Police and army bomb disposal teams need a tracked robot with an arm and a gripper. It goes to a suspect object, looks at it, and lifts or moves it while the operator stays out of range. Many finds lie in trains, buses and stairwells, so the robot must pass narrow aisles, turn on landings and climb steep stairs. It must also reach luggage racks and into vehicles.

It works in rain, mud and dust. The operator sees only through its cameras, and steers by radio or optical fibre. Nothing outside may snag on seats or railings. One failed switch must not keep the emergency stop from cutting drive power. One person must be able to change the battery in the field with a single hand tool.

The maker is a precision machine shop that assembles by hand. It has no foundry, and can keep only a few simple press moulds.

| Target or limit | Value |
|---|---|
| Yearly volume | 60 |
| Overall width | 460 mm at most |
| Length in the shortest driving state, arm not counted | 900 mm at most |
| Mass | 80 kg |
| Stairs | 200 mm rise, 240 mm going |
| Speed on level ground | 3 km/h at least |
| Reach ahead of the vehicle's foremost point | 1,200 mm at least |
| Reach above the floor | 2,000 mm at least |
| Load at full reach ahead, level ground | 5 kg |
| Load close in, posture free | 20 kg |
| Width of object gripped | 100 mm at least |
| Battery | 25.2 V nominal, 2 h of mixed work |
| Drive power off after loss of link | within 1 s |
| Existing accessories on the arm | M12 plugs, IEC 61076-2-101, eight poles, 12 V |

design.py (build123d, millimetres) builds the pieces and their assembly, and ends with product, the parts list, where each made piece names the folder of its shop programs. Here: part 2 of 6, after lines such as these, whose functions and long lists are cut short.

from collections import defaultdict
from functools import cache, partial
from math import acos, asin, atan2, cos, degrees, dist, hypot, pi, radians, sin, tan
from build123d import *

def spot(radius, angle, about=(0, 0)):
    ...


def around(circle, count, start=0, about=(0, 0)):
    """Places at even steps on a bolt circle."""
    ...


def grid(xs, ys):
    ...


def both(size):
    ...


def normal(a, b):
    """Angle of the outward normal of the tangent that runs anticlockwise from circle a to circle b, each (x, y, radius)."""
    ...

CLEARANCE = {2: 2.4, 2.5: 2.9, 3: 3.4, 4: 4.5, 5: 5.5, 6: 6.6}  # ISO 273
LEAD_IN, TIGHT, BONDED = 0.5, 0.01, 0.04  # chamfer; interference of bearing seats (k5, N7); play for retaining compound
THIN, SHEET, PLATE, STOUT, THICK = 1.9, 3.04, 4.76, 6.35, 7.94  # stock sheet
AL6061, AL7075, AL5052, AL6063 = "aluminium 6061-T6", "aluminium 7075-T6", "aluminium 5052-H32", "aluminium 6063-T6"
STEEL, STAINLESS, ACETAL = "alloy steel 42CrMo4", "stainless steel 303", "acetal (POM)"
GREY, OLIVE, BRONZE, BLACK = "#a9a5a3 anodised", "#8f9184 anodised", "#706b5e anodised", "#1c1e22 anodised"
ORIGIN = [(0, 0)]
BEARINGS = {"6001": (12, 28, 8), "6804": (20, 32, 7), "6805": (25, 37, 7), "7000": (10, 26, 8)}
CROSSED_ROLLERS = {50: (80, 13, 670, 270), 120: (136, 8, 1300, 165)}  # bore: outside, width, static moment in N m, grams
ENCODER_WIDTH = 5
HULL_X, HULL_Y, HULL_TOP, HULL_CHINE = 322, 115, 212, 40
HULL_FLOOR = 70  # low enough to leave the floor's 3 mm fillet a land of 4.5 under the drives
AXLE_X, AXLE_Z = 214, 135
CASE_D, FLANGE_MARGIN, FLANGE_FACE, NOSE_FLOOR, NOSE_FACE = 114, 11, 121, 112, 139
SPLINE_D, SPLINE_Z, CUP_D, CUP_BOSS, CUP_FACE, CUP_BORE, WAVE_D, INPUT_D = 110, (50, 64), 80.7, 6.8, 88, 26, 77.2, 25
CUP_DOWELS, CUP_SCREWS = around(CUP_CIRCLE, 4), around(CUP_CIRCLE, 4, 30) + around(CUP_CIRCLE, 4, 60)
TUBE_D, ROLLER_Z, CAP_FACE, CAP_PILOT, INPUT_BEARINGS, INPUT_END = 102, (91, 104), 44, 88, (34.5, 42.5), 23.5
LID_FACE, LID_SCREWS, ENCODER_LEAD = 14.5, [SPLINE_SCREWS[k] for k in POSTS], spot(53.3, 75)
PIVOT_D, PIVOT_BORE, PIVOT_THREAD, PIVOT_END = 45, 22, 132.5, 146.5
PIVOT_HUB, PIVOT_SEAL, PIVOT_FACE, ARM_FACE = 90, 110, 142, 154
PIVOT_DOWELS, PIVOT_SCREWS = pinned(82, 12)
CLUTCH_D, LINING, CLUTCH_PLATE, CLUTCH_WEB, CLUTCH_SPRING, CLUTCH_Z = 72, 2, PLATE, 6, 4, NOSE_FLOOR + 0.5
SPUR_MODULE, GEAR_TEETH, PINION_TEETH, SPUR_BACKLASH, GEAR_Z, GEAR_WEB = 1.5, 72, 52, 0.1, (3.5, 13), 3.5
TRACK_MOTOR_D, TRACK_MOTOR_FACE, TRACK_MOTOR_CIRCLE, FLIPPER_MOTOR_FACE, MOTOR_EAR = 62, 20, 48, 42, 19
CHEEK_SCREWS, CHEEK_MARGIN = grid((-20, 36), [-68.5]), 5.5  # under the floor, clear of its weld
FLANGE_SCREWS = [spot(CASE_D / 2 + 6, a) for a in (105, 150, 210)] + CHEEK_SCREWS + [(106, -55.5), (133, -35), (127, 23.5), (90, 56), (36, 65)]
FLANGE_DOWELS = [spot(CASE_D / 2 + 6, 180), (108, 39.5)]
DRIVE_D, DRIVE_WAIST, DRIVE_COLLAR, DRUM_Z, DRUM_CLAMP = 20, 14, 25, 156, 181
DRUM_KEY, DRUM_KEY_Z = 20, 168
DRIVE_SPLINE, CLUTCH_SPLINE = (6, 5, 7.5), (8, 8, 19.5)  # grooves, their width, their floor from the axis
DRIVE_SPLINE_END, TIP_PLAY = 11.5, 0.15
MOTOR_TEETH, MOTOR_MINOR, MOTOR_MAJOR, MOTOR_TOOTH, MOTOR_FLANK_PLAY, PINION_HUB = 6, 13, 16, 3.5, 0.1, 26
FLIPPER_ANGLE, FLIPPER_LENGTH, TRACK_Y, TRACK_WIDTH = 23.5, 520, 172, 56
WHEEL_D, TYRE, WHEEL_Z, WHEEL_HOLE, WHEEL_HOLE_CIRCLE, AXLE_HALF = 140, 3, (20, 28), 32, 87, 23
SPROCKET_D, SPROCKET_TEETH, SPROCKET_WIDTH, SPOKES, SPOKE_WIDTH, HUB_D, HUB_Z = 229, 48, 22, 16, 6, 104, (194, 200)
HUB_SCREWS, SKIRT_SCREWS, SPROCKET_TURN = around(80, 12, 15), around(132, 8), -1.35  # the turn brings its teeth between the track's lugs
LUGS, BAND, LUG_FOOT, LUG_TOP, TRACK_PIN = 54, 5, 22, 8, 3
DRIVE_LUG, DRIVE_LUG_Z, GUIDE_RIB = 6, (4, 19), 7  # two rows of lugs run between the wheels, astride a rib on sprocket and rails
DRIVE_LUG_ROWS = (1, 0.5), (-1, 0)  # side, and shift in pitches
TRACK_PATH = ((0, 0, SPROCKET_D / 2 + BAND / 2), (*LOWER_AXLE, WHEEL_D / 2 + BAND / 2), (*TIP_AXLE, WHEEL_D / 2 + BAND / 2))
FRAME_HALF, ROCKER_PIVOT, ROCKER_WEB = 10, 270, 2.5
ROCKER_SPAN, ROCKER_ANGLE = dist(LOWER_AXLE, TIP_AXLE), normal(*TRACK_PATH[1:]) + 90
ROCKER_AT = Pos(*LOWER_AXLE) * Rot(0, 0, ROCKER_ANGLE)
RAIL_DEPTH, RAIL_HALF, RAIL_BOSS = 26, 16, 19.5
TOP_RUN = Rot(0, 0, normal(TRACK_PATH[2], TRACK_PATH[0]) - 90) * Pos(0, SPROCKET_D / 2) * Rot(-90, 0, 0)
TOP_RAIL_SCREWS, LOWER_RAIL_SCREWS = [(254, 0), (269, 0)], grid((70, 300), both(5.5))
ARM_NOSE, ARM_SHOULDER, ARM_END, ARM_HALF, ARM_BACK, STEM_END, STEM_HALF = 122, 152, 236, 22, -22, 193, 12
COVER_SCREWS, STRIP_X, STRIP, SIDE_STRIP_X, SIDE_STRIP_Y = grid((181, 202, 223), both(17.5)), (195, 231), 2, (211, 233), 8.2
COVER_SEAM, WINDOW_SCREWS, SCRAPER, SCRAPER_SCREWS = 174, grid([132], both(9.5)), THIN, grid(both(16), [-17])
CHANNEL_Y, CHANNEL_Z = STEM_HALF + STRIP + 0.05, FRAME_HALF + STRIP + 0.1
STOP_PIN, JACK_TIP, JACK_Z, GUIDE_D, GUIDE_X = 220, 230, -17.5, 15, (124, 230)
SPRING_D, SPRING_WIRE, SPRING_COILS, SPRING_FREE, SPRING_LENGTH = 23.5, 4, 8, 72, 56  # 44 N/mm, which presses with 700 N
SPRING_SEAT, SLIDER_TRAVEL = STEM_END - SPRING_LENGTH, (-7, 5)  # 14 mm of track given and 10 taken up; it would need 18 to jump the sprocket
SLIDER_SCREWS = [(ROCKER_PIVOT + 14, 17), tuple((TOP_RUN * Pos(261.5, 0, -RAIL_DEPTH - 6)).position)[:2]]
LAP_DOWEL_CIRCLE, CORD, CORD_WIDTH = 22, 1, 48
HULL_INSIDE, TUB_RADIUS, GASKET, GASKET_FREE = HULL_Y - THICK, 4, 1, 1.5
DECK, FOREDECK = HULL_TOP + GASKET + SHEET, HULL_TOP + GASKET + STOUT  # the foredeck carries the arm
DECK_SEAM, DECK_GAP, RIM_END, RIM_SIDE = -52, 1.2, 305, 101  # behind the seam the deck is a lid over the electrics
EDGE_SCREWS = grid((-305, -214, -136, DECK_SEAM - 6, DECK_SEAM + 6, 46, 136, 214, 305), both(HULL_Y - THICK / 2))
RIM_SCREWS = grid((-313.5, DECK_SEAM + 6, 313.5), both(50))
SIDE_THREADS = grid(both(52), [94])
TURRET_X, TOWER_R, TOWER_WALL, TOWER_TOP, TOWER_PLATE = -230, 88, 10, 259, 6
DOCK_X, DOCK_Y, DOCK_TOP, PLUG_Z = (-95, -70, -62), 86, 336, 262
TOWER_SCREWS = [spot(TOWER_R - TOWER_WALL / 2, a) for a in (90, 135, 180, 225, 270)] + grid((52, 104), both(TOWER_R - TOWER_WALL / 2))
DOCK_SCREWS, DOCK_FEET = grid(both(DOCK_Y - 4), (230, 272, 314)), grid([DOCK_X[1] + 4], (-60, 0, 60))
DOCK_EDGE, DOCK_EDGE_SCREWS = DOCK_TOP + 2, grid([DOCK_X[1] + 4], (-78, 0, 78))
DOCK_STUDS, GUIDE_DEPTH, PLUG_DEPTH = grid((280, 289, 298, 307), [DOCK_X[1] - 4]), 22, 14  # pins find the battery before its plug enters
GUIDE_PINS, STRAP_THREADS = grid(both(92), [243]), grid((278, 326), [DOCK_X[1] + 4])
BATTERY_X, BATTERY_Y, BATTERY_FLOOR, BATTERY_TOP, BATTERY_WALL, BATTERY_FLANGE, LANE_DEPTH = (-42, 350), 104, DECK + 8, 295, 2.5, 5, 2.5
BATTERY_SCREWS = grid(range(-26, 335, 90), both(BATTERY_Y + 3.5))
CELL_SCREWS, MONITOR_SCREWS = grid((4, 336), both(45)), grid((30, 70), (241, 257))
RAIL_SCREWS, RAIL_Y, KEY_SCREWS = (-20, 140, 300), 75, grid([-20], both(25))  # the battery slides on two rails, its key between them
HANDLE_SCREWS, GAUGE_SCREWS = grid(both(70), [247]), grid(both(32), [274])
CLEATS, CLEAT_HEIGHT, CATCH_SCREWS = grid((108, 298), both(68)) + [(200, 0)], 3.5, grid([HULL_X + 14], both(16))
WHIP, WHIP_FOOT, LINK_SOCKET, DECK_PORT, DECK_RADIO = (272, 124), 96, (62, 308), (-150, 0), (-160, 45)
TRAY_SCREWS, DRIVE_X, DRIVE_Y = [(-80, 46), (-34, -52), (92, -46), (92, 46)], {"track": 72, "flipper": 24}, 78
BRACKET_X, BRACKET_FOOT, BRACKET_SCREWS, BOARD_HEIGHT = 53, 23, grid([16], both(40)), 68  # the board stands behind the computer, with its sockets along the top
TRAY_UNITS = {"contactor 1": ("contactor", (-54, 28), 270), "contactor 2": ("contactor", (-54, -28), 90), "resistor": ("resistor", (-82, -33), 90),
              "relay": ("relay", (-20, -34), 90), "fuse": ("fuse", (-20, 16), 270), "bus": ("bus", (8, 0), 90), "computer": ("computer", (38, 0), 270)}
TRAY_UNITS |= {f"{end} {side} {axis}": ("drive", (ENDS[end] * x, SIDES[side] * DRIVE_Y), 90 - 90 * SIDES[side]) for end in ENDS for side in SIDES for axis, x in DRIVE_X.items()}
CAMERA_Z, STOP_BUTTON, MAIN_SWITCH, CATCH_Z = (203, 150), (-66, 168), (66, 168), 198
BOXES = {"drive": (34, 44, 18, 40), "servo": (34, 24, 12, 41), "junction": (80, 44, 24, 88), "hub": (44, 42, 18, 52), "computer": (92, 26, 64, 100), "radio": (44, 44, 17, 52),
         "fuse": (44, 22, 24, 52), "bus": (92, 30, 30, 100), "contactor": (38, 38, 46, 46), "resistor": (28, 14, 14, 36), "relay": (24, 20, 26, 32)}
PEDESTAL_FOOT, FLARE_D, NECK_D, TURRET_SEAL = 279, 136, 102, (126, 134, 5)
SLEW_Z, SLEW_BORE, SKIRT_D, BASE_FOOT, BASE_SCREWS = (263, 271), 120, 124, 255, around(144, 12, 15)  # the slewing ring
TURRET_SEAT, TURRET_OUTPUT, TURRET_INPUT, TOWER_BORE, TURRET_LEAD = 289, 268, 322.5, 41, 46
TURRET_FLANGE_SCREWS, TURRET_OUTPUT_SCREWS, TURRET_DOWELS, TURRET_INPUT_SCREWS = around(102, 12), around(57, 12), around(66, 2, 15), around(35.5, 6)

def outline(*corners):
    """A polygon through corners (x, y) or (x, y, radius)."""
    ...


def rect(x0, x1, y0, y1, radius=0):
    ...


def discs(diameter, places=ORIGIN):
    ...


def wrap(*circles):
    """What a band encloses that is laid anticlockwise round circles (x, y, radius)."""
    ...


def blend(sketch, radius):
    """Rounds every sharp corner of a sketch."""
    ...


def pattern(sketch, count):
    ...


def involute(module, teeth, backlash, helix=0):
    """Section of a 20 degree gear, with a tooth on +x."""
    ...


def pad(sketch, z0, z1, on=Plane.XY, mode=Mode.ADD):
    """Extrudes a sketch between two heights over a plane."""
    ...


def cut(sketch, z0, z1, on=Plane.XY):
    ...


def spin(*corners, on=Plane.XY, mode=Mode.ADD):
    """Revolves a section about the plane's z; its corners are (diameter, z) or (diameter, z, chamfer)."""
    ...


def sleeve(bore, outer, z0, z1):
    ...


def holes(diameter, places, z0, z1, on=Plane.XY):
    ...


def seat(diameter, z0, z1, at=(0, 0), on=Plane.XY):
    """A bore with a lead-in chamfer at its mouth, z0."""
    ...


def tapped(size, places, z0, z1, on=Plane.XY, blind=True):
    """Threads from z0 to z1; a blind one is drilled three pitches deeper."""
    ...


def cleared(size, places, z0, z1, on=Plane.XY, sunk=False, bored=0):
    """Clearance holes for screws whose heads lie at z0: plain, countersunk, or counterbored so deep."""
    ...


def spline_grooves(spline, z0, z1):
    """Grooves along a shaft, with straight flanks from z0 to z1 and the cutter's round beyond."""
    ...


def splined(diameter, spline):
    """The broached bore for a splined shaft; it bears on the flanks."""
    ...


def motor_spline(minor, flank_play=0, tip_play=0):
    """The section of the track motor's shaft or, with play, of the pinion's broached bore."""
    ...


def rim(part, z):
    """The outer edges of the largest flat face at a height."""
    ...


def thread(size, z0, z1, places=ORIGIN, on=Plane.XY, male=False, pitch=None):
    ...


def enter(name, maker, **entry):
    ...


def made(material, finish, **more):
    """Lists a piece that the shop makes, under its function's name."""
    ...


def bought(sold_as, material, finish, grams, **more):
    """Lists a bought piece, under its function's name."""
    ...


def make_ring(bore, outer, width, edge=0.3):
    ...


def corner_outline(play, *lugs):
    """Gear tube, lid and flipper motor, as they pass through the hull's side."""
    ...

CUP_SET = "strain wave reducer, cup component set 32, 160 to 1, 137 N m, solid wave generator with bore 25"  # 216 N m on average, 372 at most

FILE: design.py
@bought(CUP_SET, "alloy steel", "bright steel", 178)
def make_flexspline():
    floor = CUP_FACE - 3
    with BuildPart() as part:
        spin((WAVE_D + 1.5, SPLINE_Z[0]), (CUP_D, SPLINE_Z[0]), (CUP_D, floor, 1), (52, floor), (52, CUP_FACE), (CUP_BORE, CUP_FACE), (CUP_BORE, CUP_FACE - CUP_BOSS),
             (52, CUP_FACE - CUP_BOSS), (52, floor - 1), (WAVE_D + 1.5, floor - 1, 0.5))
        cleared(6, CUP_SCREWS, CUP_FACE - CUP_BOSS, CUP_FACE)
        holes(6.02, CUP_DOWELS, CUP_FACE - CUP_BOSS, CUP_FACE)
    return part.part


@bought(CUP_SET, "bearing steel", "bright steel", 250)
def make_wave_generator():
    with BuildPart() as part:
        pad(discs(WAVE_D) - flatted(INPUT_D + BONDED), SPLINE_Z[0], SPLINE_Z[1] - 0.3)
    return part.part


@made(STEEL, "blackened steel")
def make_input_shaft():
    """Hollow, round the drive shaft; flats take the pulley and the wave generator."""
    collar, end, journal, bore = INPUT_BEARINGS[1] + BEARINGS["6805"][2], SPLINE_Z[1], INPUT_D + TIGHT, DRIVE_D + 0.6
    with BuildPart() as part:
        spin((bore, INPUT_END), (journal, INPUT_END, LEAD_IN), (journal, collar), (28, collar), (28, SPLINE_Z[0]), (INPUT_D, SPLINE_Z[0]), (INPUT_D, end, LEAD_IN), (bore, end))
        for span in ((INPUT_END, INPUT_BEARINGS[0] - 0.5), (SPLINE_Z[0], end)):
            cut(rect(INPUT_D / 2 - 1, INPUT_D, -10, 10), *span)
    return part.part


enter("Pulley shim", partial(make_ring, INPUT_D + 0.1, 28.5, 0.5, 0.1), bought="shim ring 25 x 28.5 x 0.5", material="spring steel", finish="bright steel", grams=0.6)


@made(STEEL, "blackened steel", threads=thread(PIVOT_D, PIVOT_THREAD, PIVOT_END, male=True, pitch=1.5))
def make_pivot_shaft():
    """Hollow: the drive shaft runs through it. The flexspline is dowelled and bolted to its head, and a spline takes the clutch plates."""
    (_, outer, width), (low, high) = BEARINGS["6804"], ROLLER_Z
    with BuildPart() as part:
        spin((PIVOT_BORE, CUP_FACE - 4), (CUP_BORE - 0.02, CUP_FACE - 4, LEAD_IN), (CUP_BORE - 0.02, CUP_FACE), (58, CUP_FACE), (58, low), (50 + TIGHT, low),
             (50 + TIGHT, high - 0.5, LEAD_IN), (PIVOT_D, high - 0.5), (PIVOT_D, PIVOT_END, 1), (outer - TIGHT, PIVOT_END, LEAD_IN), (outer - TIGHT, PIVOT_END - width),
             (outer - 2, PIVOT_END - width), (outer - 2, high - 2), (CUP_BORE, high - 2), (CUP_BORE, low), (PIVOT_BORE, low))
        spline_grooves(CLUTCH_SPLINE, CLUTCH_Z, PIVOT_END)
        tapped(6, CUP_SCREWS, CUP_FACE, CUP_FACE + 9)
        holes(5.98, CUP_DOWELS, CUP_FACE, CUP_FACE + 10)
    return part.part


@made(STEEL, "blackened steel")
def make_seal_sleeve():
    """Clamps the pivot bearing's inner ring; the seal that keeps the grease from the clutch runs on it."""
    with BuildPart() as part:
        spin((PIVOT_D + BONDED, ROLLER_Z[1], LEAD_IN), (55, ROLLER_Z[1]), (55, CLUTCH_Z, LEAD_IN), (PIVOT_D + BONDED, CLUTCH_Z))
    return part.part


@made(AL7075, OLIVE)
def make_pivot_hub():
    """Carries the flipper, and is the dry, closed room of the clutch, whose linings grip its web."""
    back, web, bore = NOSE_FLOOR + 1, CLUTCH_Z + CLUTCH_PLATE + LINING, CLUTCH_D + 2
    with BuildPart() as part:
        spin((bore, back), (PIVOT_HUB, back, LEAD_IN), (PIVOT_HUB, PIVOT_FACE, LEAD_IN), (bore, PIVOT_FACE), (bore, web + CLUTCH_WEB), (PIVOT_D + 0.06, web + CLUTCH_WEB),
             (PIVOT_D + 0.06, web, LEAD_IN), (bore, web))
        tapped(5, PIVOT_SCREWS, PIVOT_FACE, PIVOT_FACE - 9.5)
        holes(4.98, PIVOT_DOWELS, PIVOT_FACE, PIVOT_FACE - 10)
    return part.part


@made(STEEL, "blackened steel", threads=thread(12, DRUM_CLAMP + 2, DRUM_CLAMP + 12, male=True))
def make_drive_shaft():
    groove, end, journal = GEAR_Z[0] - 1.3, DRUM_CLAMP - 1, DRIVE_D + TIGHT  # groove for a DIN 471 circlip
    with BuildPart() as part:
        spin((0, 0.6), (journal, 0.6, 0.3), (journal, groove), (19, groove), (19, GEAR_Z[0]), (journal, GEAR_Z[0]), (journal, LID_FACE + 8),
             (DRIVE_WAIST, LID_FACE + 14), (DRIVE_WAIST, PIVOT_END - 14), (journal, PIVOT_END - 8), (journal, PIVOT_END), (DRIVE_COLLAR, PIVOT_END, 0.8),
             (DRIVE_COLLAR, DRUM_Z, LEAD_IN), (DRIVE_D - 0.02, DRUM_Z), (DRIVE_D - 0.02, end, LEAD_IN), (12, end), (12, end + 13, 1.2), (0, end + 13))
        spline_grooves(DRIVE_SPLINE, 0, DRIVE_SPLINE_END)
        cut(wrap(*((0, DRUM_KEY_Z + reach, 2.99) for reach in both(DRUM_KEY / 2 - 2.9))), DRIVE_D / 2 - 3.5, DRIVE_D, Plane.YZ)  # DIN 6885, P9
    return part.part


@made(STEEL, "grey steel")
def make_clutch_plate():
    """Its teeth bear 86 MPa when the clutch slips, and their play is 0.3 degree."""
    with BuildPart() as part:
        pad(discs(CLUTCH_D), 0, CLUTCH_PLATE)
        cut(splined(PIVOT_D, CLUTCH_SPLINE), 0, CLUTCH_PLATE)
    return part.part


enter("Clutch lining", partial(make_ring, PIVOT_D + 0.2, CLUTCH_D, LINING, 0.1), bought="dry friction lining for torque limiter 45 x 72 x 2",
      material="phenolic laminate", finish="brown plastic", grams=9)


@bought("disc spring 68 x 45.2 x 3, 12 kN as fitted", "spring steel", "blackened steel", 50)
def make_clutch_disc_spring():
    """With a friction of 0.35 on a radius of 30, the two linings slip at 250 N m."""
    with BuildPart() as part:
        spin((PIVOT_D + 0.2, 0), (49, 0), (68, 1), (68, CLUTCH_SPRING), (64, CLUTCH_SPRING), (PIVOT_D + 0.2, CLUTCH_SPRING - 1))
    return part.part


@made(STEEL, "blackened steel")
def make_drive_gear():
    """Splined and bonded to its shaft; the flanks bear 48 MPa at the rated torque and 96 at the peak."""
    with BuildPart() as part:
        pad(involute(SPUR_MODULE, GEAR_TEETH, SPUR_BACKLASH), *GEAR_Z)
        pad(discs(30), GEAR_Z[1], LID_FACE - 0.5)
        cut(splined(DRIVE_D, DRIVE_SPLINE), GEAR_Z[0], DRIVE_SPLINE_END)
        seat(DRIVE_D + 0.5, LID_FACE - 0.5, DRIVE_SPLINE_END)
        cut(discs(97) - discs(32), GEAR_Z[0] + GEAR_WEB, GEAR_Z[1])
        holes(26, around(66, 6, 30), *GEAR_Z)
    return part.part


@made(STEEL, "blackened steel")
def make_drive_pinion():
    """Splined and bonded to the track motor's shaft."""
    with BuildPart() as part:
        pad(involute(SPUR_MODULE, PINION_TEETH, SPUR_BACKLASH), *GEAR_Z)
        cut(motor_spline(MOTOR_MINOR + BONDED, MOTOR_FLANK_PLAY, TIP_PLAY), *GEAR_Z)
        seat(MOTOR_MINOR + BONDED, GEAR_Z[1], GEAR_Z[0])
        cut(discs(67) - discs(PINION_HUB), GEAR_Z[0] + GEAR_WEB, GEAR_Z[1])
        holes(17, around(45, 6, 30), *GEAR_Z)
    return part.part


enter("Gear shim", partial(make_ring, DRIVE_D + 0.1, 23.5, 0.5, 0.1), bought="shim ring 20 x 23.5 x 0.5", material="spring steel", finish="bright steel", grams=0.5)


@bought("shaft circlip DIN 471 20 x 1.2, groove 19 x 1.3", "spring steel", "blackened steel", 1.3, flexible=True)
def make_circlip():
    with BuildPart() as part:
        pad(discs(23.2, [(0.5, 0)]) + rect(-13.5, -8, -4.6, 4.6, 1.5) - discs(19), 0, 1.2)
        cut(rect(-15, 0, -0.6, 0.6) + discs(2, grid([-11.5], both(2.6))), 0, 1.2)
    return part.part


# Its motor, 70 by 46, gives 0.69 N m at 4100 rpm
TRACK_GEARMOTOR = "brushless planetary gear motor 70 mm, 24 V 300 W, two stages, 36 to 1, 22 N m at 114 rpm, with spring brake and encoder, shaft splined to ISO 14, 6 x 13 x 16"


def motor_stack(*stages):
    """A motor's body below z = 0: stages (diameter, length) such as gearhead, motor, brake and encoder, with a seam after each."""
    corners, z = [(0, 0)], 0
    for diameter, length in stages:
        corners += [(diameter, z), (diameter, z - length + 1), (0.7 * diameter, z - length + 1), (0.7 * diameter, z - length)]
        z -= length
    spin(*corners, (0, z))


@bought(TRACK_GEARMOTOR, "steel", "black paint", 1770, threads=thread(5, 0, -10, around(TRACK_MOTOR_CIRCLE, 4, 45)))
def make_track_motor():
    with BuildPart() as part:
        motor_stack((TRACK_MOTOR_D, 46), (70, 46), (56, 17), (44, 7))
        pad(discs(31.96), 0, 4)
        holes(MOTOR_MAJOR + 0.1, ORIGIN, -20, 4)
        holes(5, around(TRACK_MOTOR_CIRCLE, 4, 45), -10, 0)
    return part.part


@bought(TRACK_GEARMOTOR, "steel", "bright steel", 54)
def make_track_motor_shaft():
    tip = TRACK_MOTOR_FACE - GEAR_Z[0]
    with BuildPart() as part:
        spin((0, -19.9), (MOTOR_MAJOR, -19.9), (MOTOR_MAJOR, tip, LEAD_IN), (0, tip))
        cut(discs(MOTOR_MAJOR + 1) - motor_spline(MOTOR_MINOR), TRACK_MOTOR_FACE - LID_FACE, tip)
    return part.part


# ======== Flippers
def track_stations(shift=0):
    """A frame at each pitch of the track's middle line: x outward, y along it."""
    runs = []
    for before, this, after in zip(TRACK_PATH[-1:] + TRACK_PATH[:-1], TRACK_PATH, TRACK_PATH[1:] + TRACK_PATH[:1]):
        on, off = normal(before, this), normal(this, after)
        runs += [(radians((off - on) % 360) * this[2], this, on, True), (dist(spot(this[2], off, this), spot(after[2], off, after)), this, off, False)]
    length, frames = sum(run[0] for run in runs), []
    lowest = radians((270 - FLIPPER_ANGLE - runs[0][2]) % 360) * TRACK_PATH[0][2]
    for k in range(LUGS):
        along = (lowest + (k + shift) * length / LUGS) % length
        for span, (x, y, radius), angle, curved in runs:
            if along <= span:
                frames.append(Pos(x, y) * Rot(0, 0, angle + curved * degrees(along / radius)) * Pos(radius, 0 if curved else along))
                break
            along -= span
    return frames


def track_band(thickness):
    outer, inner = (wrap(*((x, y, r + more) for x, y, r in TRACK_PATH)) for more in (thickness / 2, -thickness / 2))
    return outer - inner


def track_pins():
    return [(place.position.X, place.position.Y) for place in track_stations(0.5)]


def drive_lug(play=0):
    """Section of a drive lug, from the track's middle line inward along -x."""
    return wrap((3 - BAND / 2 - DRIVE_LUG, 0, 3 + play), (0, 0, 5 + play))


@bought(f"aramid cord tape {CORD_WIDTH} mm, rubberised, in two plies", "aramid fabric", "yellow cloth", 105)
def make_track_cord():
    """Carries the track's pull; the cross pins lie between its plies"""
    with BuildPart() as part:
        pad(track_band(CORD) + discs(TRACK_PIN + CORD, track_pins()), *both(CORD_WIDTH / 2))
        holes(TRACK_PIN, track_pins(), *both(CORD_WIDTH / 2))
    return part.part


@made("rubber NR", "#3a3d42 rubber")
def make_track():
    """Moulded over cord and steel cross pins, with a tread lug between each two pins. Its two rows of drive lugs are half a pitch apart,
    so that no lug lies behind another and the mould's halves draw straight off."""
    half, top = TRACK_WIDTH / 2, AXLE_Z - TRACK_PATH[0][2]
    with BuildPart() as lug:
        pad(outline((0, -LUG_FOOT / 2 - 1), (top, -LUG_TOP / 2), (top, LUG_TOP / 2), (0, LUG_FOOT / 2 + 1)), -half, half)
        pad(outline((0.5 - half, 0), (half - 0.5, 0), (half - 5, top), (5 - half, top)), -LUG_FOOT, LUG_FOOT, Plane.ZX, Mode.INTERSECT)
    with BuildPart() as part:
        pad(track_band(BAND), -half, half)
        add([place * lug.part for place in track_stations()])
        knuckle = drive_lug() & rect(-BAND - DRIVE_LUG, -1, -LUG_FOOT, LUG_FOOT)
        for side, shift in DRIVE_LUG_ROWS:
            pad(Sketch([(place * knuckle).face() for place in track_stations(shift)]), *(side * z for z in DRIVE_LUG_Z))
        cut(track_band(CORD) + discs(TRACK_PIN + CORD, track_pins()), *both(CORD_WIDTH / 2))
        holes(TRACK_PIN, track_pins(), -half, half)
    return part.part


enter("Track pin", partial(make_ring, 0, TRACK_PIN, TRACK_WIDTH + 4, 0.3), bought=f"ISO2338 {TRACK_PIN}x{TRACK_WIDTH + 4}", finish="stainless steel")


@made(AL7075, BRONZE)
def make_sprocket():
    """Dished; its rim, in the middle of the track, has a row of teeth on each side of the guide rib."""
    back, face, side = TRACK_Y - SPROCKET_WIDTH / 2, TRACK_Y + SPROCKET_WIDTH / 2, 180 / SPOKES
    apex = (SPOKE_WIDTH / 2 / sin(radians(side)), 0)
    window = blend(outline(apex, spot(120, -side, apex), spot(120, side, apex)) & (discs(198) - discs(HUB_D + 2)), 3.5)
    with BuildPart() as part:
        spin((48, HUB_Z[0], LEAD_IN), (HUB_D - 8, HUB_Z[0]), (200, face - 7), (208, face - 7), (208, back), (SPROCKET_D - 0.1, back, LEAD_IN),
             (SPROCKET_D - 0.1, face, LEAD_IN), (202, face), (HUB_D, HUB_Z[1]), (48, HUB_Z[1]))
        cut(pattern(window, SPOKES), back, HUB_Z[1])
        gaps = pattern(Pos(TRACK_PATH[0][2], 0) * drive_lug(0.5), SPROCKET_TEETH)
        cut(gaps, back, TRACK_Y - GUIDE_RIB / 2)
        cut(gaps, TRACK_Y + GUIDE_RIB / 2, face)
        cleared(4, HUB_SCREWS, HUB_Z[1], HUB_Z[0])
    return part.part


@made(AL7075, "#44474a anodised")
def make_hub_drum():
    """Keyed on the drive shaft; its stepped skirt keeps dirt from the pivot."""
    with BuildPart() as part:
        spin((DRIVE_D, DRUM_Z, LEAD_IN), (38, DRUM_Z), (38, 186), (92, 186), (92, 172), (116, 172), (116, 164), (146, 164), (146, DRUM_Z), (150, DRUM_Z),
             (150, 166, 1), (120, 166), (120, 174, 1), (96, 174), (96, HUB_Z[0], 1), (47.95, HUB_Z[0]), (47.95, HUB_Z[1] - 1, LEAD_IN),
             (31, HUB_Z[1] - 1), (31, DRUM_CLAMP), (DRIVE_D, DRUM_CLAMP))
        cut(rect(0, DRIVE_D / 2 + 2.8, -3, 3), DRUM_Z, DRUM_CLAMP)
        tapped(4, HUB_SCREWS, HUB_Z[0], 186, blind=False)
        tapped(3, SKIRT_SCREWS, 166, 164, blind=False)
    return part.part


@made(AL7075, BRONZE, threads=thread(12, DRUM_CLAMP, DRUM_CLAMP + 13))
def make_hub_cap():
    """The cap nut that clamps the drum."""
    with BuildPart() as part:
        pad(blend(outline(*around(70, 6)), 16), HUB_Z[1] + 0.5, HUB_Z[1] + 5)
        chamfer(rim(part, HUB_Z[1] + 5), 1.5)
        pad(discs(30), DRUM_CLAMP, HUB_Z[1] + 0.5)
        tapped(12, ORIGIN, DRUM_CLAMP, DRUM_CLAMP + 13)
    return part.part


def tensioner_outline():
    return outline((ARM_NOSE, -10, 4), (ARM_SHOULDER, -ARM_HALF, 10), (ARM_END, -ARM_HALF, 2), (ARM_END, ARM_HALF, 2), (ARM_SHOULDER, ARM_HALF, 10), (ARM_NOSE, 10, 4))


@made(AL7075, OLIVE)
def make_flipper_arm():
    """Closes the pivot hub, runs behind the sprocket and holds the spring and the slider; z is outward."""
    back, face, top, (inward, outward) = PIVOT_FACE - TRACK_Y, ARM_FACE - TRACK_Y, CHANNEL_Z, SLIDER_TRAVEL
    with BuildPart() as part:
        pad(wrap((0, 0, PIVOT_HUB / 2 + 2), (ARM_SHOULDER + 8, 0, ARM_HALF - 1)), back, face)
        pad(tensioner_outline(), ARM_BACK, top)
        cut(wrap((70, 0, 21), (100, 0, 17)), back, face)
        cut(wrap((136, 0, 12), (162, 0, 11)), back, face)
        cut(rect(SPRING_SEAT, STRIP_X[1] + 2.6, *both(CHANNEL_Y), 2.5), -top, top)
        cut(rect(STRIP_X[1], ARM_END, *both(STEM_HALF + 0.6)), -top, top)
        cut(wrap((STOP_PIN + inward + 0.2, 0, 4.2), (STOP_PIN + outward - 0.2, 0, 4.2)), ARM_BACK, -top)
        holes(GUIDE_D + 1.98, ORIGIN, ARM_NOSE - 1, SPRING_SEAT, Plane.YZ)
        tapped(5, [(0, JACK_Z)], ARM_END, STOP_PIN, Plane.YZ, blind=False)
        holes(CLUTCH_D - 2, ORIGIN, back, face - 7)
        seat(35, face, back)
        cleared(5, PIVOT_SCREWS, face, back)
        holes(5.02, PIVOT_DOWELS, face, back)
        tapped(3, COVER_SCREWS, top, top - 6)
        tapped(2, WINDOW_SCREWS, top, top - 4)
        tapped(2.5, SCRAPER_SCREWS, ARM_END, ARM_END - 5, Plane.YZ)
    return part.part


@bought("steel-backed slide strip with a PTFE lining, 36 x 20 x 2", "steel", "grey steel", 10)
def make_slide_strip():
    with BuildPart() as part:
        pad(rect(*STRIP_X, CHANNEL_Y - STRIP, CHANNEL_Y), -FRAME_HALF, FRAME_HALF)
    return part.part


@bought("steel-backed slide strip with a PTFE lining, 22 x 7 x 2", "steel", "grey steel", 2.2)
def make_side_strip():
    """Two on the channel's floor and two under the cover take the side load of a skid turn"""
    with BuildPart() as part:
        pad(rect(*SIDE_STRIP_X, -3.5, 3.5), CHANNEL_Z - STRIP, CHANNEL_Z)
    return part.part


enter("Guide bush", partial(make_ring, GUIDE_D + 0.02, GUIDE_D + 2, 12), bought="wrapped plain bush with a PTFE lining 15 x 17 x 12", material="steel", finish="grey steel", grams=4.3)


@made(AL7075, OLIVE)
def make_spring_cover():
    with BuildPart() as part:
        pad(tensioner_outline() & rect(COVER_SEAM + 0.3, ARM_END + 1, *both(ARM_HALF + 1)), 0, SHEET)
        cleared(3, COVER_SCREWS, SHEET, 0)
    return part.part


@made(AL7075, OLIVE)
def make_window_plate():
    """Covers the arm's nose, and lets the spring be seen."""
    with BuildPart() as part:
        pad(tensioner_outline() & rect(0, COVER_SEAM - 0.3, *both(ARM_HALF + 1)), 0, SHEET)
        cut(rect(COVER_SEAM - 15, ARM_END, -12, 12, 2), 0, SHEET)
        cleared(2, WINDOW_SCREWS, SHEET, 0)
    return part.part


@made("brass C260", "brass")
def make_scraper():
    """Keeps grit from the strips behind the slider's stem."""
    with BuildPart() as part:
        pad(rect(*both(ARM_HALF - 1), ARM_BACK - 1, -FRAME_HALF - 0.4, 1), 0, SCRAPER)
        holes(CLEARANCE[5], [(0, JACK_Z)], 0, SCRAPER)
        cleared(2.5, SCRAPER_SCREWS, SCRAPER, 0)
    return part.part


@made("spring steel", "#c8281e paint")
def make_tension_spring():
    with BuildPart() as part:
        sleeve(SPRING_D - 2 * SPRING_WIRE, SPRING_D, 0, SPRING_LENGTH)
    return part.part


@made(STEEL, "nickel")
def make_spring_guide():
    """Pressed 37 deep into the slider's stem, where the stop pin crosses it, and runs in the arm's nose.
    The flipper's moment bends it with 200 MPa at the rated torque and 275 when the clutch slips"""
    (rear, front), running, pressed = GUIDE_X, GUIDE_D - BONDED, GUIDE_D + TIGHT
    with BuildPart() as part:
        spin((0, rear), (running, rear, LEAD_IN), (running, STEM_END), (pressed, STEM_END + 1), (pressed, front, LEAD_IN), (0, front))
        holes(8.2, [(STOP_PIN, 0)], -GUIDE_D, GUIDE_D, Plane.ZX)
    return part.part


@made(AL7075, OLIVE)
def make_slider():
    """Its stem slides in the arm, its strut carries the top rail, and the rocker is dowelled to its eye."""
    ends = [(TOP_RUN * Pos(x, 0, -RAIL_DEPTH)).position for x in (246, 277)]
    start, pivot = STEM_END, ROCKER_PIVOT
    with BuildPart() as part:
        pad(outline((start, -STEM_HALF, 1), (ARM_END + 10, -STEM_HALF, 6), (pivot - 16, -19, 6), (pivot + 26, -19, 16), (pivot + 23, 14, 10), (ends[1].X, ends[1].Y),
                    (ends[0].X, ends[0].Y), (pivot - 8, STEM_HALF, 9), (start, STEM_HALF, 1)), -FRAME_HALF, FRAME_HALF)
        cut(rect(pivot - 22, pivot + 50, -50, 21, 12), -FRAME_HALF, 0)
        holes(7.98, [(STOP_PIN, 0)], -FRAME_HALF, FRAME_HALF)
        tapped(4, SLIDER_SCREWS, FRAME_HALF, -FRAME_HALF, blind=False)
        seat(10.02, FRAME_HALF, 0, (pivot, 0))
        holes(4.98, around(LAP_DOWEL_CIRCLE, 4, 45, (pivot, 0)), 0, FRAME_HALF)
        holes(GUIDE_D - 0.02, ORIGIN, start, GUIDE_X[1] + 1, Plane.YZ)
        tapped(5, TOP_RAIL_SCREWS, -RAIL_DEPTH, -RAIL_DEPTH - 12.5, Plane(TOP_RUN))
    return part.part


@made(AL7075, OLIVE)
def make_rocker():
    """Carries both wheel axles; x runs from the lower one to the tip."""
    eye = (ROCKER_AT.inverse() * Pos(ROCKER_PIVOT, 0)).position
    foot, tip = RAIL_DEPTH - WHEEL_D / 2, ROCKER_SPAN
    beam = outline((-19, foot, 10), (tip + 19, foot, 10), (tip + 19, 19, 18), (tip - 16, 19, 16), (tip - 36, -12, 10), (214, -12, 10), (eye.X + 4, eye.Y + 2),
                   (eye.X - 14, eye.Y - 2), (128, -12, 9), (36, -12, 10), (16, 19, 16), (-19, 19, 18))
    pocket = outline((24, foot + 4, 6), (tip - 24, foot + 4, 6), (tip - 24, -16, 6), (212, -16, 14), (eye.X + 22, eye.Y - 23, 6), (eye.X - 5, eye.Y - 23, 6),
                     (133, -16, 13), (24, -16, 6))
    with BuildPart() as part:
        pad(blend(beam + discs(36, [(eye.X, eye.Y)]), 6), -FRAME_HALF, FRAME_HALF)
        holes(62, [(eye.X, eye.Y)], 0, FRAME_HALF)
        for side in both(1):
            cut(pocket, side * ROCKER_WEB / 2, side * FRAME_HALF)
            for x in (0, tip):
                seat(BEARINGS["6001"][1] - TIGHT, side * FRAME_HALF, side * 2, (x, 0))
        holes(24, [(0, 0), (tip, 0)], -2, 2)
        seat(10.02, -FRAME_HALF, 0, (eye.X, eye.Y))
        holes(5.02, around(LAP_DOWEL_CIRCLE, 4, 45 - ROCKER_ANGLE, (eye.X, eye.Y)), -FRAME_HALF, 0)
        cleared(4, [(z, x) for x, z in LOWER_RAIL_SCREWS], foot, foot + 4, Plane.ZX)
    return part.part


@made(STEEL, "blackened steel")
def make_pivot_pin():
    with BuildPart() as part:
        spin((0, -FRAME_HALF - 4), (30, -FRAME_HALF - 4, 1.5), (30, -FRAME_HALF), (9.99, -FRAME_HALF), (9.99, FRAME_HALF - 0.5, LEAD_IN), (0, FRAME_HALF - 0.5))
        tapped(5, ORIGIN, FRAME_HALF - 0.5, -1)
        cut(blend(outline(*around(10, 6)), 2), -FRAME_HALF - 4, -FRAME_HALF - 1.5)
    return part.part


@made(AL6061, BLACK)
def make_pivot_cap():
    with BuildPart() as part:
        spin((0, 0), (30, 0), (30, 5, 1.5), (0, 5))
        cleared(5, ORIGIN, 5, 0, sunk=True)
    return part.part


def rail(x0, x1, bosses, rib_start):
    """A slide rail under z = 0, swelling at its bosses; the drive lugs ride on its shoulders, astride its rib."""
    flank = [corner for x in bosses for corner in ((x - 14, RAIL_HALF, 8), (x - 6, RAIL_BOSS, 8), (x + 6, RAIL_BOSS, 8), (x + 14, RAIL_HALF, 8))]
    flank = [(x0, RAIL_HALF, 2), *flank, (x1, RAIL_HALF, 2)]
    pad(outline(*flank, *((x, -y, r) for x, y, r in flank[::-1])), -RAIL_DEPTH, -DRIVE_LUG)
    rib = [(rib_start, 1.5), (rib_start + 10, GUIDE_RIB / 2), (x1 - 10, GUIDE_RIB / 2), (x1, 1.5)]
    pad(outline(*rib, *((x, -y) for x, y in rib[::-1])), -RAIL_DEPTH, 0)


@made("HDPE", "black plastic")
def make_top_rail():
    with BuildPart() as part:
        rail(12, 500, (105, 262, 462), 84)
        cut(rect(0, 84, *both(SPROCKET_WIDTH / 2 + 1), 6), -RAIL_DEPTH, 0)  # the fork straddles the sprocket
        holes(208, [(-SPROCKET_D / 2, 0)], -RAIL_BOSS, RAIL_BOSS, Plane.ZX)
        for x0, x1 in ((96, 238), (286, 488)):
            cut(rect(x0, x1, -10, 10, 6), -RAIL_DEPTH, -DRIVE_LUG - 5)
        cleared(5, TOP_RAIL_SCREWS, 0, -RAIL_DEPTH, bored=12)
    return part.part


@made("HDPE", "black plastic")
def make_lower_rail():
    first, last = LOWER_RAIL_SCREWS[0][0], LOWER_RAIL_SCREWS[-1][0]
    with BuildPart() as part:
        rail(10, ROCKER_SPAN - 10, (first, last), 10)
        cut(rect(first + 16, last - 16, -6.5, 6.5, 6), -RAIL_DEPTH, -DRIVE_LUG - 6)
        cleared(4, LOWER_RAIL_SCREWS, 0, -RAIL_DEPTH, bored=14)
    return part.part


@made(AL6061, BRONZE)
def make_wheel():
    (back, face), outer = WHEEL_Z, WHEEL_D - 2 * TYRE
    with BuildPart() as part:
        spin((12.03, FRAME_HALF, 0.3), (17, FRAME_HALF), (17, back), (outer, back, LEAD_IN), (outer, face, LEAD_IN), (CLEARANCE[6], face),
             (CLEARANCE[6], AXLE_HALF + 0.5), (12.03, AXLE_HALF + 0.5))
        cut(discs(outer - 8) - discs(28), face - 2, face)
        cut(discs(outer - 8) - discs(28), back, back + 2.5)
        holes(17, ORIGIN, face - 1.5, face)
        holes(WHEEL_HOLE, around(WHEEL_HOLE_CIRCLE, 6), back, face)
    return part.part


@made("rubber NR", "black rubber")
def make_tyre():
    with BuildPart() as part:
        spin((WHEEL_D - 2 * TYRE, WHEEL_Z[0]), (WHEEL_D, WHEEL_Z[0], 1), (WHEEL_D, WHEEL_Z[1], 1), (WHEEL_D - 2 * TYRE, WHEEL_Z[1]))
    return part.part

@made(STAINLESS, "stainless steel")
def make_wheel_axle():
    with BuildPart() as part:
        spin((0, -AXLE_HALF), (12 + TIGHT, -AXLE_HALF, LEAD_IN), (12 + TIGHT, -2), (15, -2), (15, 2), (12 + TIGHT, 2), (12 + TIGHT, AXLE_HALF, LEAD_IN), (0, AXLE_HALF))
        for side in both(1):
            tapped(6, ORIGIN, side * AXLE_HALF, side * (AXLE_HALF - 11))
    return part.part


# ======== Hull, deck and battery
def hull_profile(inset, radius):
    x, low, chine = HULL_X - inset, HULL_FLOOR + inset, HULL_CHINE - inset * (1 - tan(pi / 8))
    return outline((-x, HULL_TOP), (-x, low + chine, radius), (chine - x, low, radius), (x - chine, low, radius), (x, low + chine, radius), (x, HULL_TOP))


def ears(kind, at=(0, 0), angle=0):
    return around(BOXES[kind][3], 2, angle, at)


@made(AL5052, "#1c1e22 paint")
def make_hull_side():
    """Drawn lying flat: y is the height above the floor, z points outward."""
    with BuildPart() as part:
        corners = {hand: Pos(-hand * AXLE_X, AXLE_Z) * Rot(0, 90 - 90 * hand, 0) for hand in both(1)}
        low = AXLE_Z + CHEEK_SCREWS[0][1] - CHEEK_MARGIN  # cheeks behind the sprockets
        cheeks = [outline(*((end * (AXLE_X + x), *rest) for x, *rest in ((-118, 76), (-38, low, 10), (24, low, 10), (39, 76)))) for end in both(1)]
        pad(hull_profile(0, TUB_RADIUS + SHEET) + cheeks, 0, THICK)
        for hand in both(1):
            at = lambda places: [(hand * (x - AXLE_X), AXLE_Z + y) for x, y in places]
            cut(corners[hand] * corner_outline(0.4), 0, THICK)
            tapped(5, at(FLANGE_SCREWS), THICK, 0, blind=False)
            holes(5.02, at(FLANGE_DOWELS), 0, THICK)
            cut(rect(hand * 286, hand * (HULL_X - 9), HULL_FLOOR + 42, HULL_TOP - 14, 10), 0, THICK - 2.5)
        cut(rect(-70, 70, 102, HULL_TOP - 14, 10), 0, THICK - 2.5)
        tapped(5, SIDE_THREADS, THICK, THICK - 4)  # for tool holders; 1.5 of the sheet closes them behind
        tapped(4, grid([THICK / 2], {x for along, _ in EDGE_SCREWS for x in both(along)}), HULL_TOP, HULL_TOP - 7.2, Plane.ZX)
    return part.part


@made(AL5052, "#1c1e22 paint")
def make_hull_tub():
    """Floor, bow and stern in one bent sheet."""
    with BuildPart() as part:
        pad(hull_profile(0, TUB_RADIUS + SHEET) - hull_profile(SHEET, TUB_RADIUS), -HULL_INSIDE, HULL_INSIDE, Plane.XZ)
        for side, z in zip(both(1), CAMERA_Z):
            holes(CLEARANCE[4], grid(both(24), [z - 8]), 0, side * HULL_X, Plane.YZ)
            holes(10, [(0, z - 8)], 0, side * HULL_X, Plane.YZ)
        holes(22.3, [STOP_BUTTON, MAIN_SWITCH], 0, HULL_X, Plane.YZ)  # IEC 60947-5-1 panel holes
        holes(22.3, [STOP_BUTTON], 0, -HULL_X, Plane.YZ)
        holes(6.4, [(0, CATCH_Z)], 0, HULL_X, Plane.YZ)
        holes(CLEARANCE[4], TRAY_SCREWS, HULL_FLOOR, HULL_FLOOR + SHEET)
    return part.part


def hull_openings():
    return [rect(x0, x1, -RIM_SIDE, RIM_SIDE, 4) for x0, x1 in ((-RIM_END, DECK_SEAM - 9), (DECK_SEAM + 15, RIM_END))]


@made(AL5052, "#1c1e22 paint")
def make_hull_rim():
    """Welded into the hull's mouth; the gasket passes inside the screws on it"""
    with BuildPart() as part:
        pad(rect(*both(HULL_X - SHEET), *both(HULL_INSIDE)) - hull_openings(), 0, PLATE)
        cut(rect(-HULL_X, -RIM_END, -5.5, 5.5), 0, PLATE)  # for the head of the tower's front screw
        tapped(4, RIM_SCREWS, PLATE, 0, blind=False)
    return part.part


enter("Gasket stop", partial(make_ring, 4.1, 8, GASKET, 0.1), bought="shim ring DIN 988 4 x 8 x 1", material="stainless steel 304", finish="stainless steel", grams=0.3)


@made("foam", "black rubber")
def make_deck_gasket():
    """Closed-cell EPDM, squeezed by a third when the deck lies on the stop rings."""
    with BuildPart() as part:
        pad(rect(-HULL_X, HULL_X, -HULL_Y, HULL_Y, 2) - hull_openings(), 0, GASKET_FREE)
        for x, y in EDGE_SCREWS:
            cut(wrap((x, y, 4.2), (x, 2 * y, 4.2)), 0, GASKET_FREE)
        holes(8.4, RIM_SCREWS, 0, GASKET_FREE)
        cut(wrap((*tower_screws()[2], 5.5), (TURRET_X, 0, 5.5)), 0, GASKET_FREE)
    return part.part


def tower_screws():
    return [(TURRET_X + x, y) for x, y in TOWER_SCREWS]


@made(AL7075, GREY)
def make_deck():
    with BuildPart() as part:
        pad(rect(-HULL_X, HULL_X, -HULL_Y - 1, HULL_Y + 1, 3), 0, STOUT)
        cleared(4, EDGE_SCREWS + RIM_SCREWS + DOCK_FEET, STOUT, 0)
        split(bisect_by=Plane.YZ.offset(DECK_SEAM - DECK_GAP / 2), keep=Keep.BOTTOM)
        cleared(5, tower_screws(), STOUT, 0)
        tapped(3, ears("radio", DECK_RADIO), STOUT, 0, blind=False)
        holes(36, [DECK_PORT], 0, STOUT)
        holes(100, [(TURRET_X, 0)], 0, STOUT)
        cut(rect(DOCK_X[0] + 5, DOCK_X[1] - 3, -24, 24, 6), 0, STOUT)
    return part.part


def whip_screws():
    return grid((WHIP[0] - 12, WHIP[0] + 12), (WHIP_FOOT, WHIP[1]))


@made(AL7075, GREY)
def make_service_lid():
    """The deck under the battery; it comes off with the arm in place. Its ear closes the whip bracket's channel."""
    with BuildPart() as part:
        pad(rect(-HULL_X, HULL_X, -HULL_Y - 1, HULL_Y + 1, 3) + rect(WHIP[0] - 20, WHIP[0] + 20, WHIP_FOOT, WHIP[1] + 10, 3), 0, SHEET)
        cleared(4, EDGE_SCREWS + RIM_SCREWS + whip_screws(), SHEET, 0)
        split(bisect_by=Plane.YZ.offset(DECK_SEAM + DECK_GAP / 2), keep=Keep.TOP)
        cleared(3, grid(RAIL_SCREWS, both(RAIL_Y)), SHEET, 0)
        holes(7.5, [(WHIP[0], WHIP_FOOT)], 0, SHEET)
    return part.part


def tower_outline(inset, radius):
    half, rear = TOWER_R - inset, DOCK_X[0] - TURRET_X - max(inset, 0.2)
    return wrap((0, 0, half), (rear - radius, radius - half, radius), (rear - radius, half - radius, radius))


@made(AL6061, BLACK)
def make_tower():
    with BuildPart() as part:
        pad(tower_outline(0, 3), FOREDECK, TOWER_TOP)
        cut(blend(tower_outline(4, 7) - discs(13, TOWER_SCREWS), 6.5), FOREDECK, TOWER_TOP)
        tapped(5, TOWER_SCREWS, TOWER_TOP, TOWER_TOP - 11)
        tapped(5, TOWER_SCREWS, FOREDECK, FOREDECK + 10)
    return part.part


@made(AL6061, GREY)
def make_tower_plate():
    """Its stepped boss holds the slewing ring."""
    top, crown, outer = TOWER_TOP + TOWER_PLATE, PEDESTAL_FOOT - 1, CROSSED_ROLLERS[SLEW_BORE][0]
    with BuildPart() as part:
        pad(tower_outline(-2, 3), TOWER_TOP, top)
        chamfer(rim(part, top), 1)
        for diameter, height in ((152, crown - 5), (142, crown)):
            pad(discs(diameter), top, height)
            chamfer(rim(part, height), 1)
        holes(SKIRT_D + 1, ORIGIN, TOWER_TOP, crown)
        holes(TURRET_SEAL[1] - 0.3, ORIGIN, crown - 3, crown)
        holes(outer - 6, ORIGIN, TOWER_TOP, SLEW_Z[1] + 0.5)
        seat(outer - TIGHT, TOWER_TOP, SLEW_Z[1])
        cut(rect(82, 128, -72, 72, 10), TOWER_TOP, top - 2.5)
        tapped(4, BASE_SCREWS, TOWER_TOP, TOWER_TOP + 8.5)
        cleared(5, TOWER_SCREWS, top, TOWER_TOP, sunk=True)
    return part.part


@made(AL7075, GREY)
def make_turret_base():
    """Clamps the slewing ring's outer ring and holds the reducer's output; its thin floor takes torque, but leaves the tilting moment to the ring."""
    spigot = CROSSED_ROLLERS[SLEW_BORE][0] - 0.2  # in this play the reducer finds its own centre
    with BuildPart() as part:
        spin((TOWER_BORE, BASE_FOOT, LEAD_IN), (151, BASE_FOOT), (151, TOWER_TOP), (spigot, TOWER_TOP), (spigot, SLEW_Z[0], LEAD_IN), (80, SLEW_Z[0]),
             (80, TURRET_OUTPUT, LEAD_IN), (TOWER_BORE, TURRET_OUTPUT))
        cut(discs(130) - discs(84), BASE_FOOT + 2.5, SLEW_Z[0])
        holes(5.5, [(TURRET_LEAD, 0)], BASE_FOOT, TURRET_OUTPUT)
        cleared(4, TURRET_OUTPUT_SCREWS + BASE_SCREWS, BASE_FOOT, TURRET_OUTPUT)
        holes(4.98, TURRET_DOWELS, BASE_FOOT, TURRET_OUTPUT)
    return part.part


@made(AL7075, GREY)
def make_slewing_hub():
    """Screwed under the reducer's flange, it clamps the slewing ring's inner ring against the pedestal's skirt."""
    (low, high), top = SLEW_Z, TURRET_SEAT - 9
    with BuildPart() as part:
        spin((112, low - 3, LEAD_IN), (SKIRT_D + 1, low - 3), (SKIRT_D + 1, low), (SLEW_BORE + TIGHT, low), (SLEW_BORE + TIGHT, high - 0.5, LEAD_IN), (115.85, high - 0.5),
             (115.85, top, LEAD_IN), (91, top), (91, top - 4), (110, top - 4), (110, low + ENCODER_WIDTH), (112, low + ENCODER_WIDTH))
        cleared(4, TURRET_FLANGE_SCREWS, top - 4, top)
    return part.part


@made(AL6061, GREY)
def make_dock_box():
    """Covers the battery socket; x across the robot, y the height, z toward the stern."""
    front, back = DOCK_X[:2]
    with BuildPart() as part:
        pad(outline((-DOCK_Y, FOREDECK), (DOCK_Y, FOREDECK), (DOCK_Y, DOCK_TOP, 6), (-DOCK_Y, DOCK_TOP, 6)), front, back)
        chamfer(rim(part, front), 2)
        cut(rect(8 - DOCK_Y, DOCK_Y - 8, FOREDECK - 20, DOCK_TOP - 4, 10), front + 2.5, back)
        tapped(3, DOCK_SCREWS, back, back - 7)
        for side in both(1):
            tapped(3, DOCK_STUDS, side * DOCK_Y, side * (DOCK_Y - 4.5), Plane.YZ)
        holes(16.2, [LINK_SOCKET], front, back)
    return part.part


@made(AL6061, GREY)
def make_dock_plate():
    front, back = DOCK_X[1:]
    half = [(102, FOREDECK), (102, 252, 3), (DOCK_Y, 262, 8), (DOCK_Y, DOCK_EDGE, 3)]
    with BuildPart() as part:
        pad(outline(*half, *((-x, *rest) for x, *rest in half[::-1])), front, back)
        cut(rect(-70, 70, PLUG_Z + 20, DOCK_TOP - 6, 10), front, back - 2.5)
        cut(rect(-20.3, 20.3, PLUG_Z - 10.3, PLUG_Z + 10.3, 4), front, back)
        tapped(3, grid(both(26), [PLUG_Z]), front, back, blind=False)
        cleared(3, DOCK_SCREWS, back, front)
        holes(7.98, GUIDE_PINS, front, back)
        tapped(4, DOCK_FEET, FOREDECK, FOREDECK + 10, Plane.ZX)
        tapped(3, DOCK_EDGE_SCREWS, DOCK_EDGE, DOCK_EDGE - 5, Plane.ZX)
        for side in both(1):
            tapped(4, STRAP_THREADS, side * DOCK_Y, side * (DOCK_Y - 9), Plane.YZ)
    return part.part


@made(STAINLESS, "stainless steel")
def make_guide_pin():
    front, back, case = *DOCK_X[1:], BATTERY_X[0]
    with BuildPart() as part:
        spin((0, front), (8, front, LEAD_IN), (8, back), (14, back), (14, case, 1), (8, case), (8, case + GUIDE_DEPTH - 6), (2, case + GUIDE_DEPTH), (0, case + GUIDE_DEPTH))
    return part.part


@made(STAINLESS, "stainless steel")
def make_guide_socket():
    """A blind bush in the battery's front wall"""
    with BuildPart() as part:
        spin((8.2, 0, 1), (12.04, 0), (12.04, GUIDE_DEPTH + 3, LEAD_IN), (0, GUIDE_DEPTH + 3), (0, GUIDE_DEPTH + 1), (8.2, GUIDE_DEPTH + 1))
    return part.part


@made(ACETAL, "black plastic")
def make_battery_rail():
    with BuildPart() as part:
        pad(rect(RAIL_SCREWS[0] - 12, RAIL_SCREWS[-1] + 12, -7, 7, 4), DECK, BATTERY_FLOOR)
        chamfer(rim(part, BATTERY_FLOOR), 1)
        tapped(3, grid(RAIL_SCREWS, [0]), DECK, BATTERY_FLOOR, blind=False)
    return part.part


@made(AL6061, GREY)
def make_battery_case():
    (front, rear), floor, top = BATTERY_X, BATTERY_FLOOR + SHEET, BATTERY_TOP
    with BuildPart() as part:
        pad(rect(front, rear, -BATTERY_Y, BATTERY_Y, 4), floor, top)
        chamfer(rim(part, top), 2)
        pad(rect(front, rear, -BATTERY_Y - 7, BATTERY_Y + 7, 4), floor, floor + BATTERY_FLANGE)
        for y in (-68, 0, 68):  # three sunk lanes leave four ribs
            cut(rect(front - 1, rear + 1, y - 24, y + 24), top - LANE_DEPTH, top)
        cut(rect(front + 7, rear - BATTERY_WALL, BATTERY_WALL - BATTERY_Y, BATTERY_Y - BATTERY_WALL, 11), floor, top - 5)
        cleared(3, BATTERY_SCREWS, floor + BATTERY_FLANGE, floor)
        cut(rect(-20.3, 20.3, PLUG_Z - 10.3, PLUG_Z + 10.3, 4), front, front + 7, Plane.YZ)
        cleared(3, grid(both(26), [PLUG_Z]), front, front + 7, Plane.YZ)
        holes(11.98, GUIDE_PINS, front, front + 30, Plane.YZ)
        cleared(5, HANDLE_SCREWS, rear, rear - BATTERY_WALL, Plane.YZ)
        tapped(2.5, GAUGE_SCREWS, rear, rear - BATTERY_WALL, Plane.YZ, blind=False)
        holes(5.5, [(0, GAUGE_SCREWS[0][1])], rear, rear - BATTERY_WALL, Plane.YZ)
        cleared(3, MONITOR_SCREWS, BATTERY_Y, BATTERY_Y - BATTERY_WALL, Plane.XZ)
        tapped(2.5, [(x + dx, y) for x, y in CLEATS for dx in both(11)], top - LANE_DEPTH, top - 5, blind=False)
        for side in both(1):
            tapped(2.5, grid((122, 144), [241]), side * BATTERY_Y, side * (BATTERY_Y - BATTERY_WALL), Plane.XZ, blind=False)
    return part.part


@made(AL5052, GREY)
def make_battery_base():
    with BuildPart() as part:
        pad(rect(*BATTERY_X, -BATTERY_Y - 7, BATTERY_Y + 7, 4), 0, SHEET)
        tapped(3, BATTERY_SCREWS, SHEET, 0, blind=False)
        tapped(4, KEY_SCREWS, 0, SHEET, blind=False)
        cleared(5, CELL_SCREWS, 0, SHEET)
        cleared(4, CATCH_SCREWS, SHEET, 0)
    return part.part


@made(AL5052, GREY)
def make_battery_key():
    """Runs between the rails, and brings the battery's sockets onto the pins"""
    front, half = BATTERY_X[0] + 4, RAIL_Y - 7.5
    with BuildPart() as part:
        pad(outline((front, 6 - half, 3), (front + 12, -half, 10), (-3, -half, 2), (-3, half, 2), (front + 12, half, 10), (front, half - 6, 3)), 0, PLATE)
        cleared(4, KEY_SCREWS, 0, PLATE)
    return part.part


@bought("flat strap handle 140 mm, rubber over spring steel, with two M5 threads in its end caps", "steel", "black rubber", 60, threads=thread(5, 0, 10, HANDLE_SCREWS))
def make_battery_handle():
    """Lies flat, and bows out when it is pulled"""
    half, z = HANDLE_SCREWS[1]
    end = [(0, half + 17), (12, half + 9, 3), (12, half - 9, 3), (4, half - 17)]
    with BuildPart() as part:
        pad(outline(*end, *((rise, -across, *r) for rise, across, *r in end[::-1])), z - 9, z + 9, Plane.ZX)
        holes(5, HANDLE_SCREWS, 0, 10)
    return part.part


@bought("sealed battery charge display with five LEDs, 5 V", "PC", "black plastic", 14)
def make_charge_gauge():
    half, z = GAUGE_SCREWS[1]
    with BuildPart() as part:
        pad(rect(-half - 6, half + 6, z - 11, z + 11, 6), 0, 4)
        cut(rect(8 - half, half - 8, z - 5, z + 5, 2), 3.5, 4)
        cleared(2.5, GAUGE_SCREWS, 4, 0)
    return part.part


@made(AL6061, "aluminium")
def make_cleat():
    with BuildPart() as part:
        pad(rect(-16, 16, -5, 5, 3), 0, CLEAT_HEIGHT)
        cut(rect(-6.5, 6.5, -6, 6), 0, 1.6)
        cleared(2.5, grid(both(11), [0]), CLEAT_HEIGHT, 0, sunk=True)
    return part.part


@made(AL6061, GREY)
def make_battery_catch():
    """Hangs under the battery's overhang and is screwed to the stern"""
    with BuildPart() as part:
        pad(rect(HULL_X, HULL_X + 22, -24, 24, 3), CATCH_Z - 9, BATTERY_FLOOR)
        cut(rect(HULL_X + 6, HULL_X + 30, -30, 30), CATCH_Z - 9, BATTERY_FLOOR - 6)
        tapped(4, CATCH_SCREWS, BATTERY_FLOOR, BATTERY_FLOOR - 6, blind=False)
        cleared(5, [(0, CATCH_Z)], HULL_X + 6, HULL_X, Plane.YZ)
    return part.part


@made(AL6061, GREY)
def make_whip_bracket():
    """Reaches out from under the battery; x across the robot, y the height."""
    y = WHIP[1]
    with BuildPart() as part:
        pad(outline((90, DECK), (y + 9, DECK), (y + 9, 300, 1), (y - 9, 300, 1), (y - 9, DECK + 7, 3.5), (90, DECK + 7)), -19, 19)
        tapped(4, grid(both(12), [WHIP_FOOT]), DECK, DECK + 7, Plane.ZX, blind=False)
        tapped(4, grid(both(12), [y]), DECK, DECK + 7, Plane.ZX)
        holes(10.5, [(0, y)], DECK, 288, Plane.ZX)
        tapped(8, [(0, y)], 300, 288, Plane.ZX, blind=False)
        cut(wrap((0, WHIP_FOOT, 4), (0, y, 4)), DECK, DECK + 5.5, Plane.ZX)
    return part.part


@made(AL5052, "aluminium")
def make_tray():
    with BuildPart() as part:
        pad(rect(-98, 98, -100, 100, 6), 0, PLATE)
        tapped(4, TRAY_SCREWS, PLATE, 0, blind=False)
        tapped(3, [hole for unit in TRAY_UNITS.values() for hole in ears(*unit)] + [(BRACKET_X + x, y) for x, y in BRACKET_SCREWS], PLATE, 0, blind=False)
    return part.part
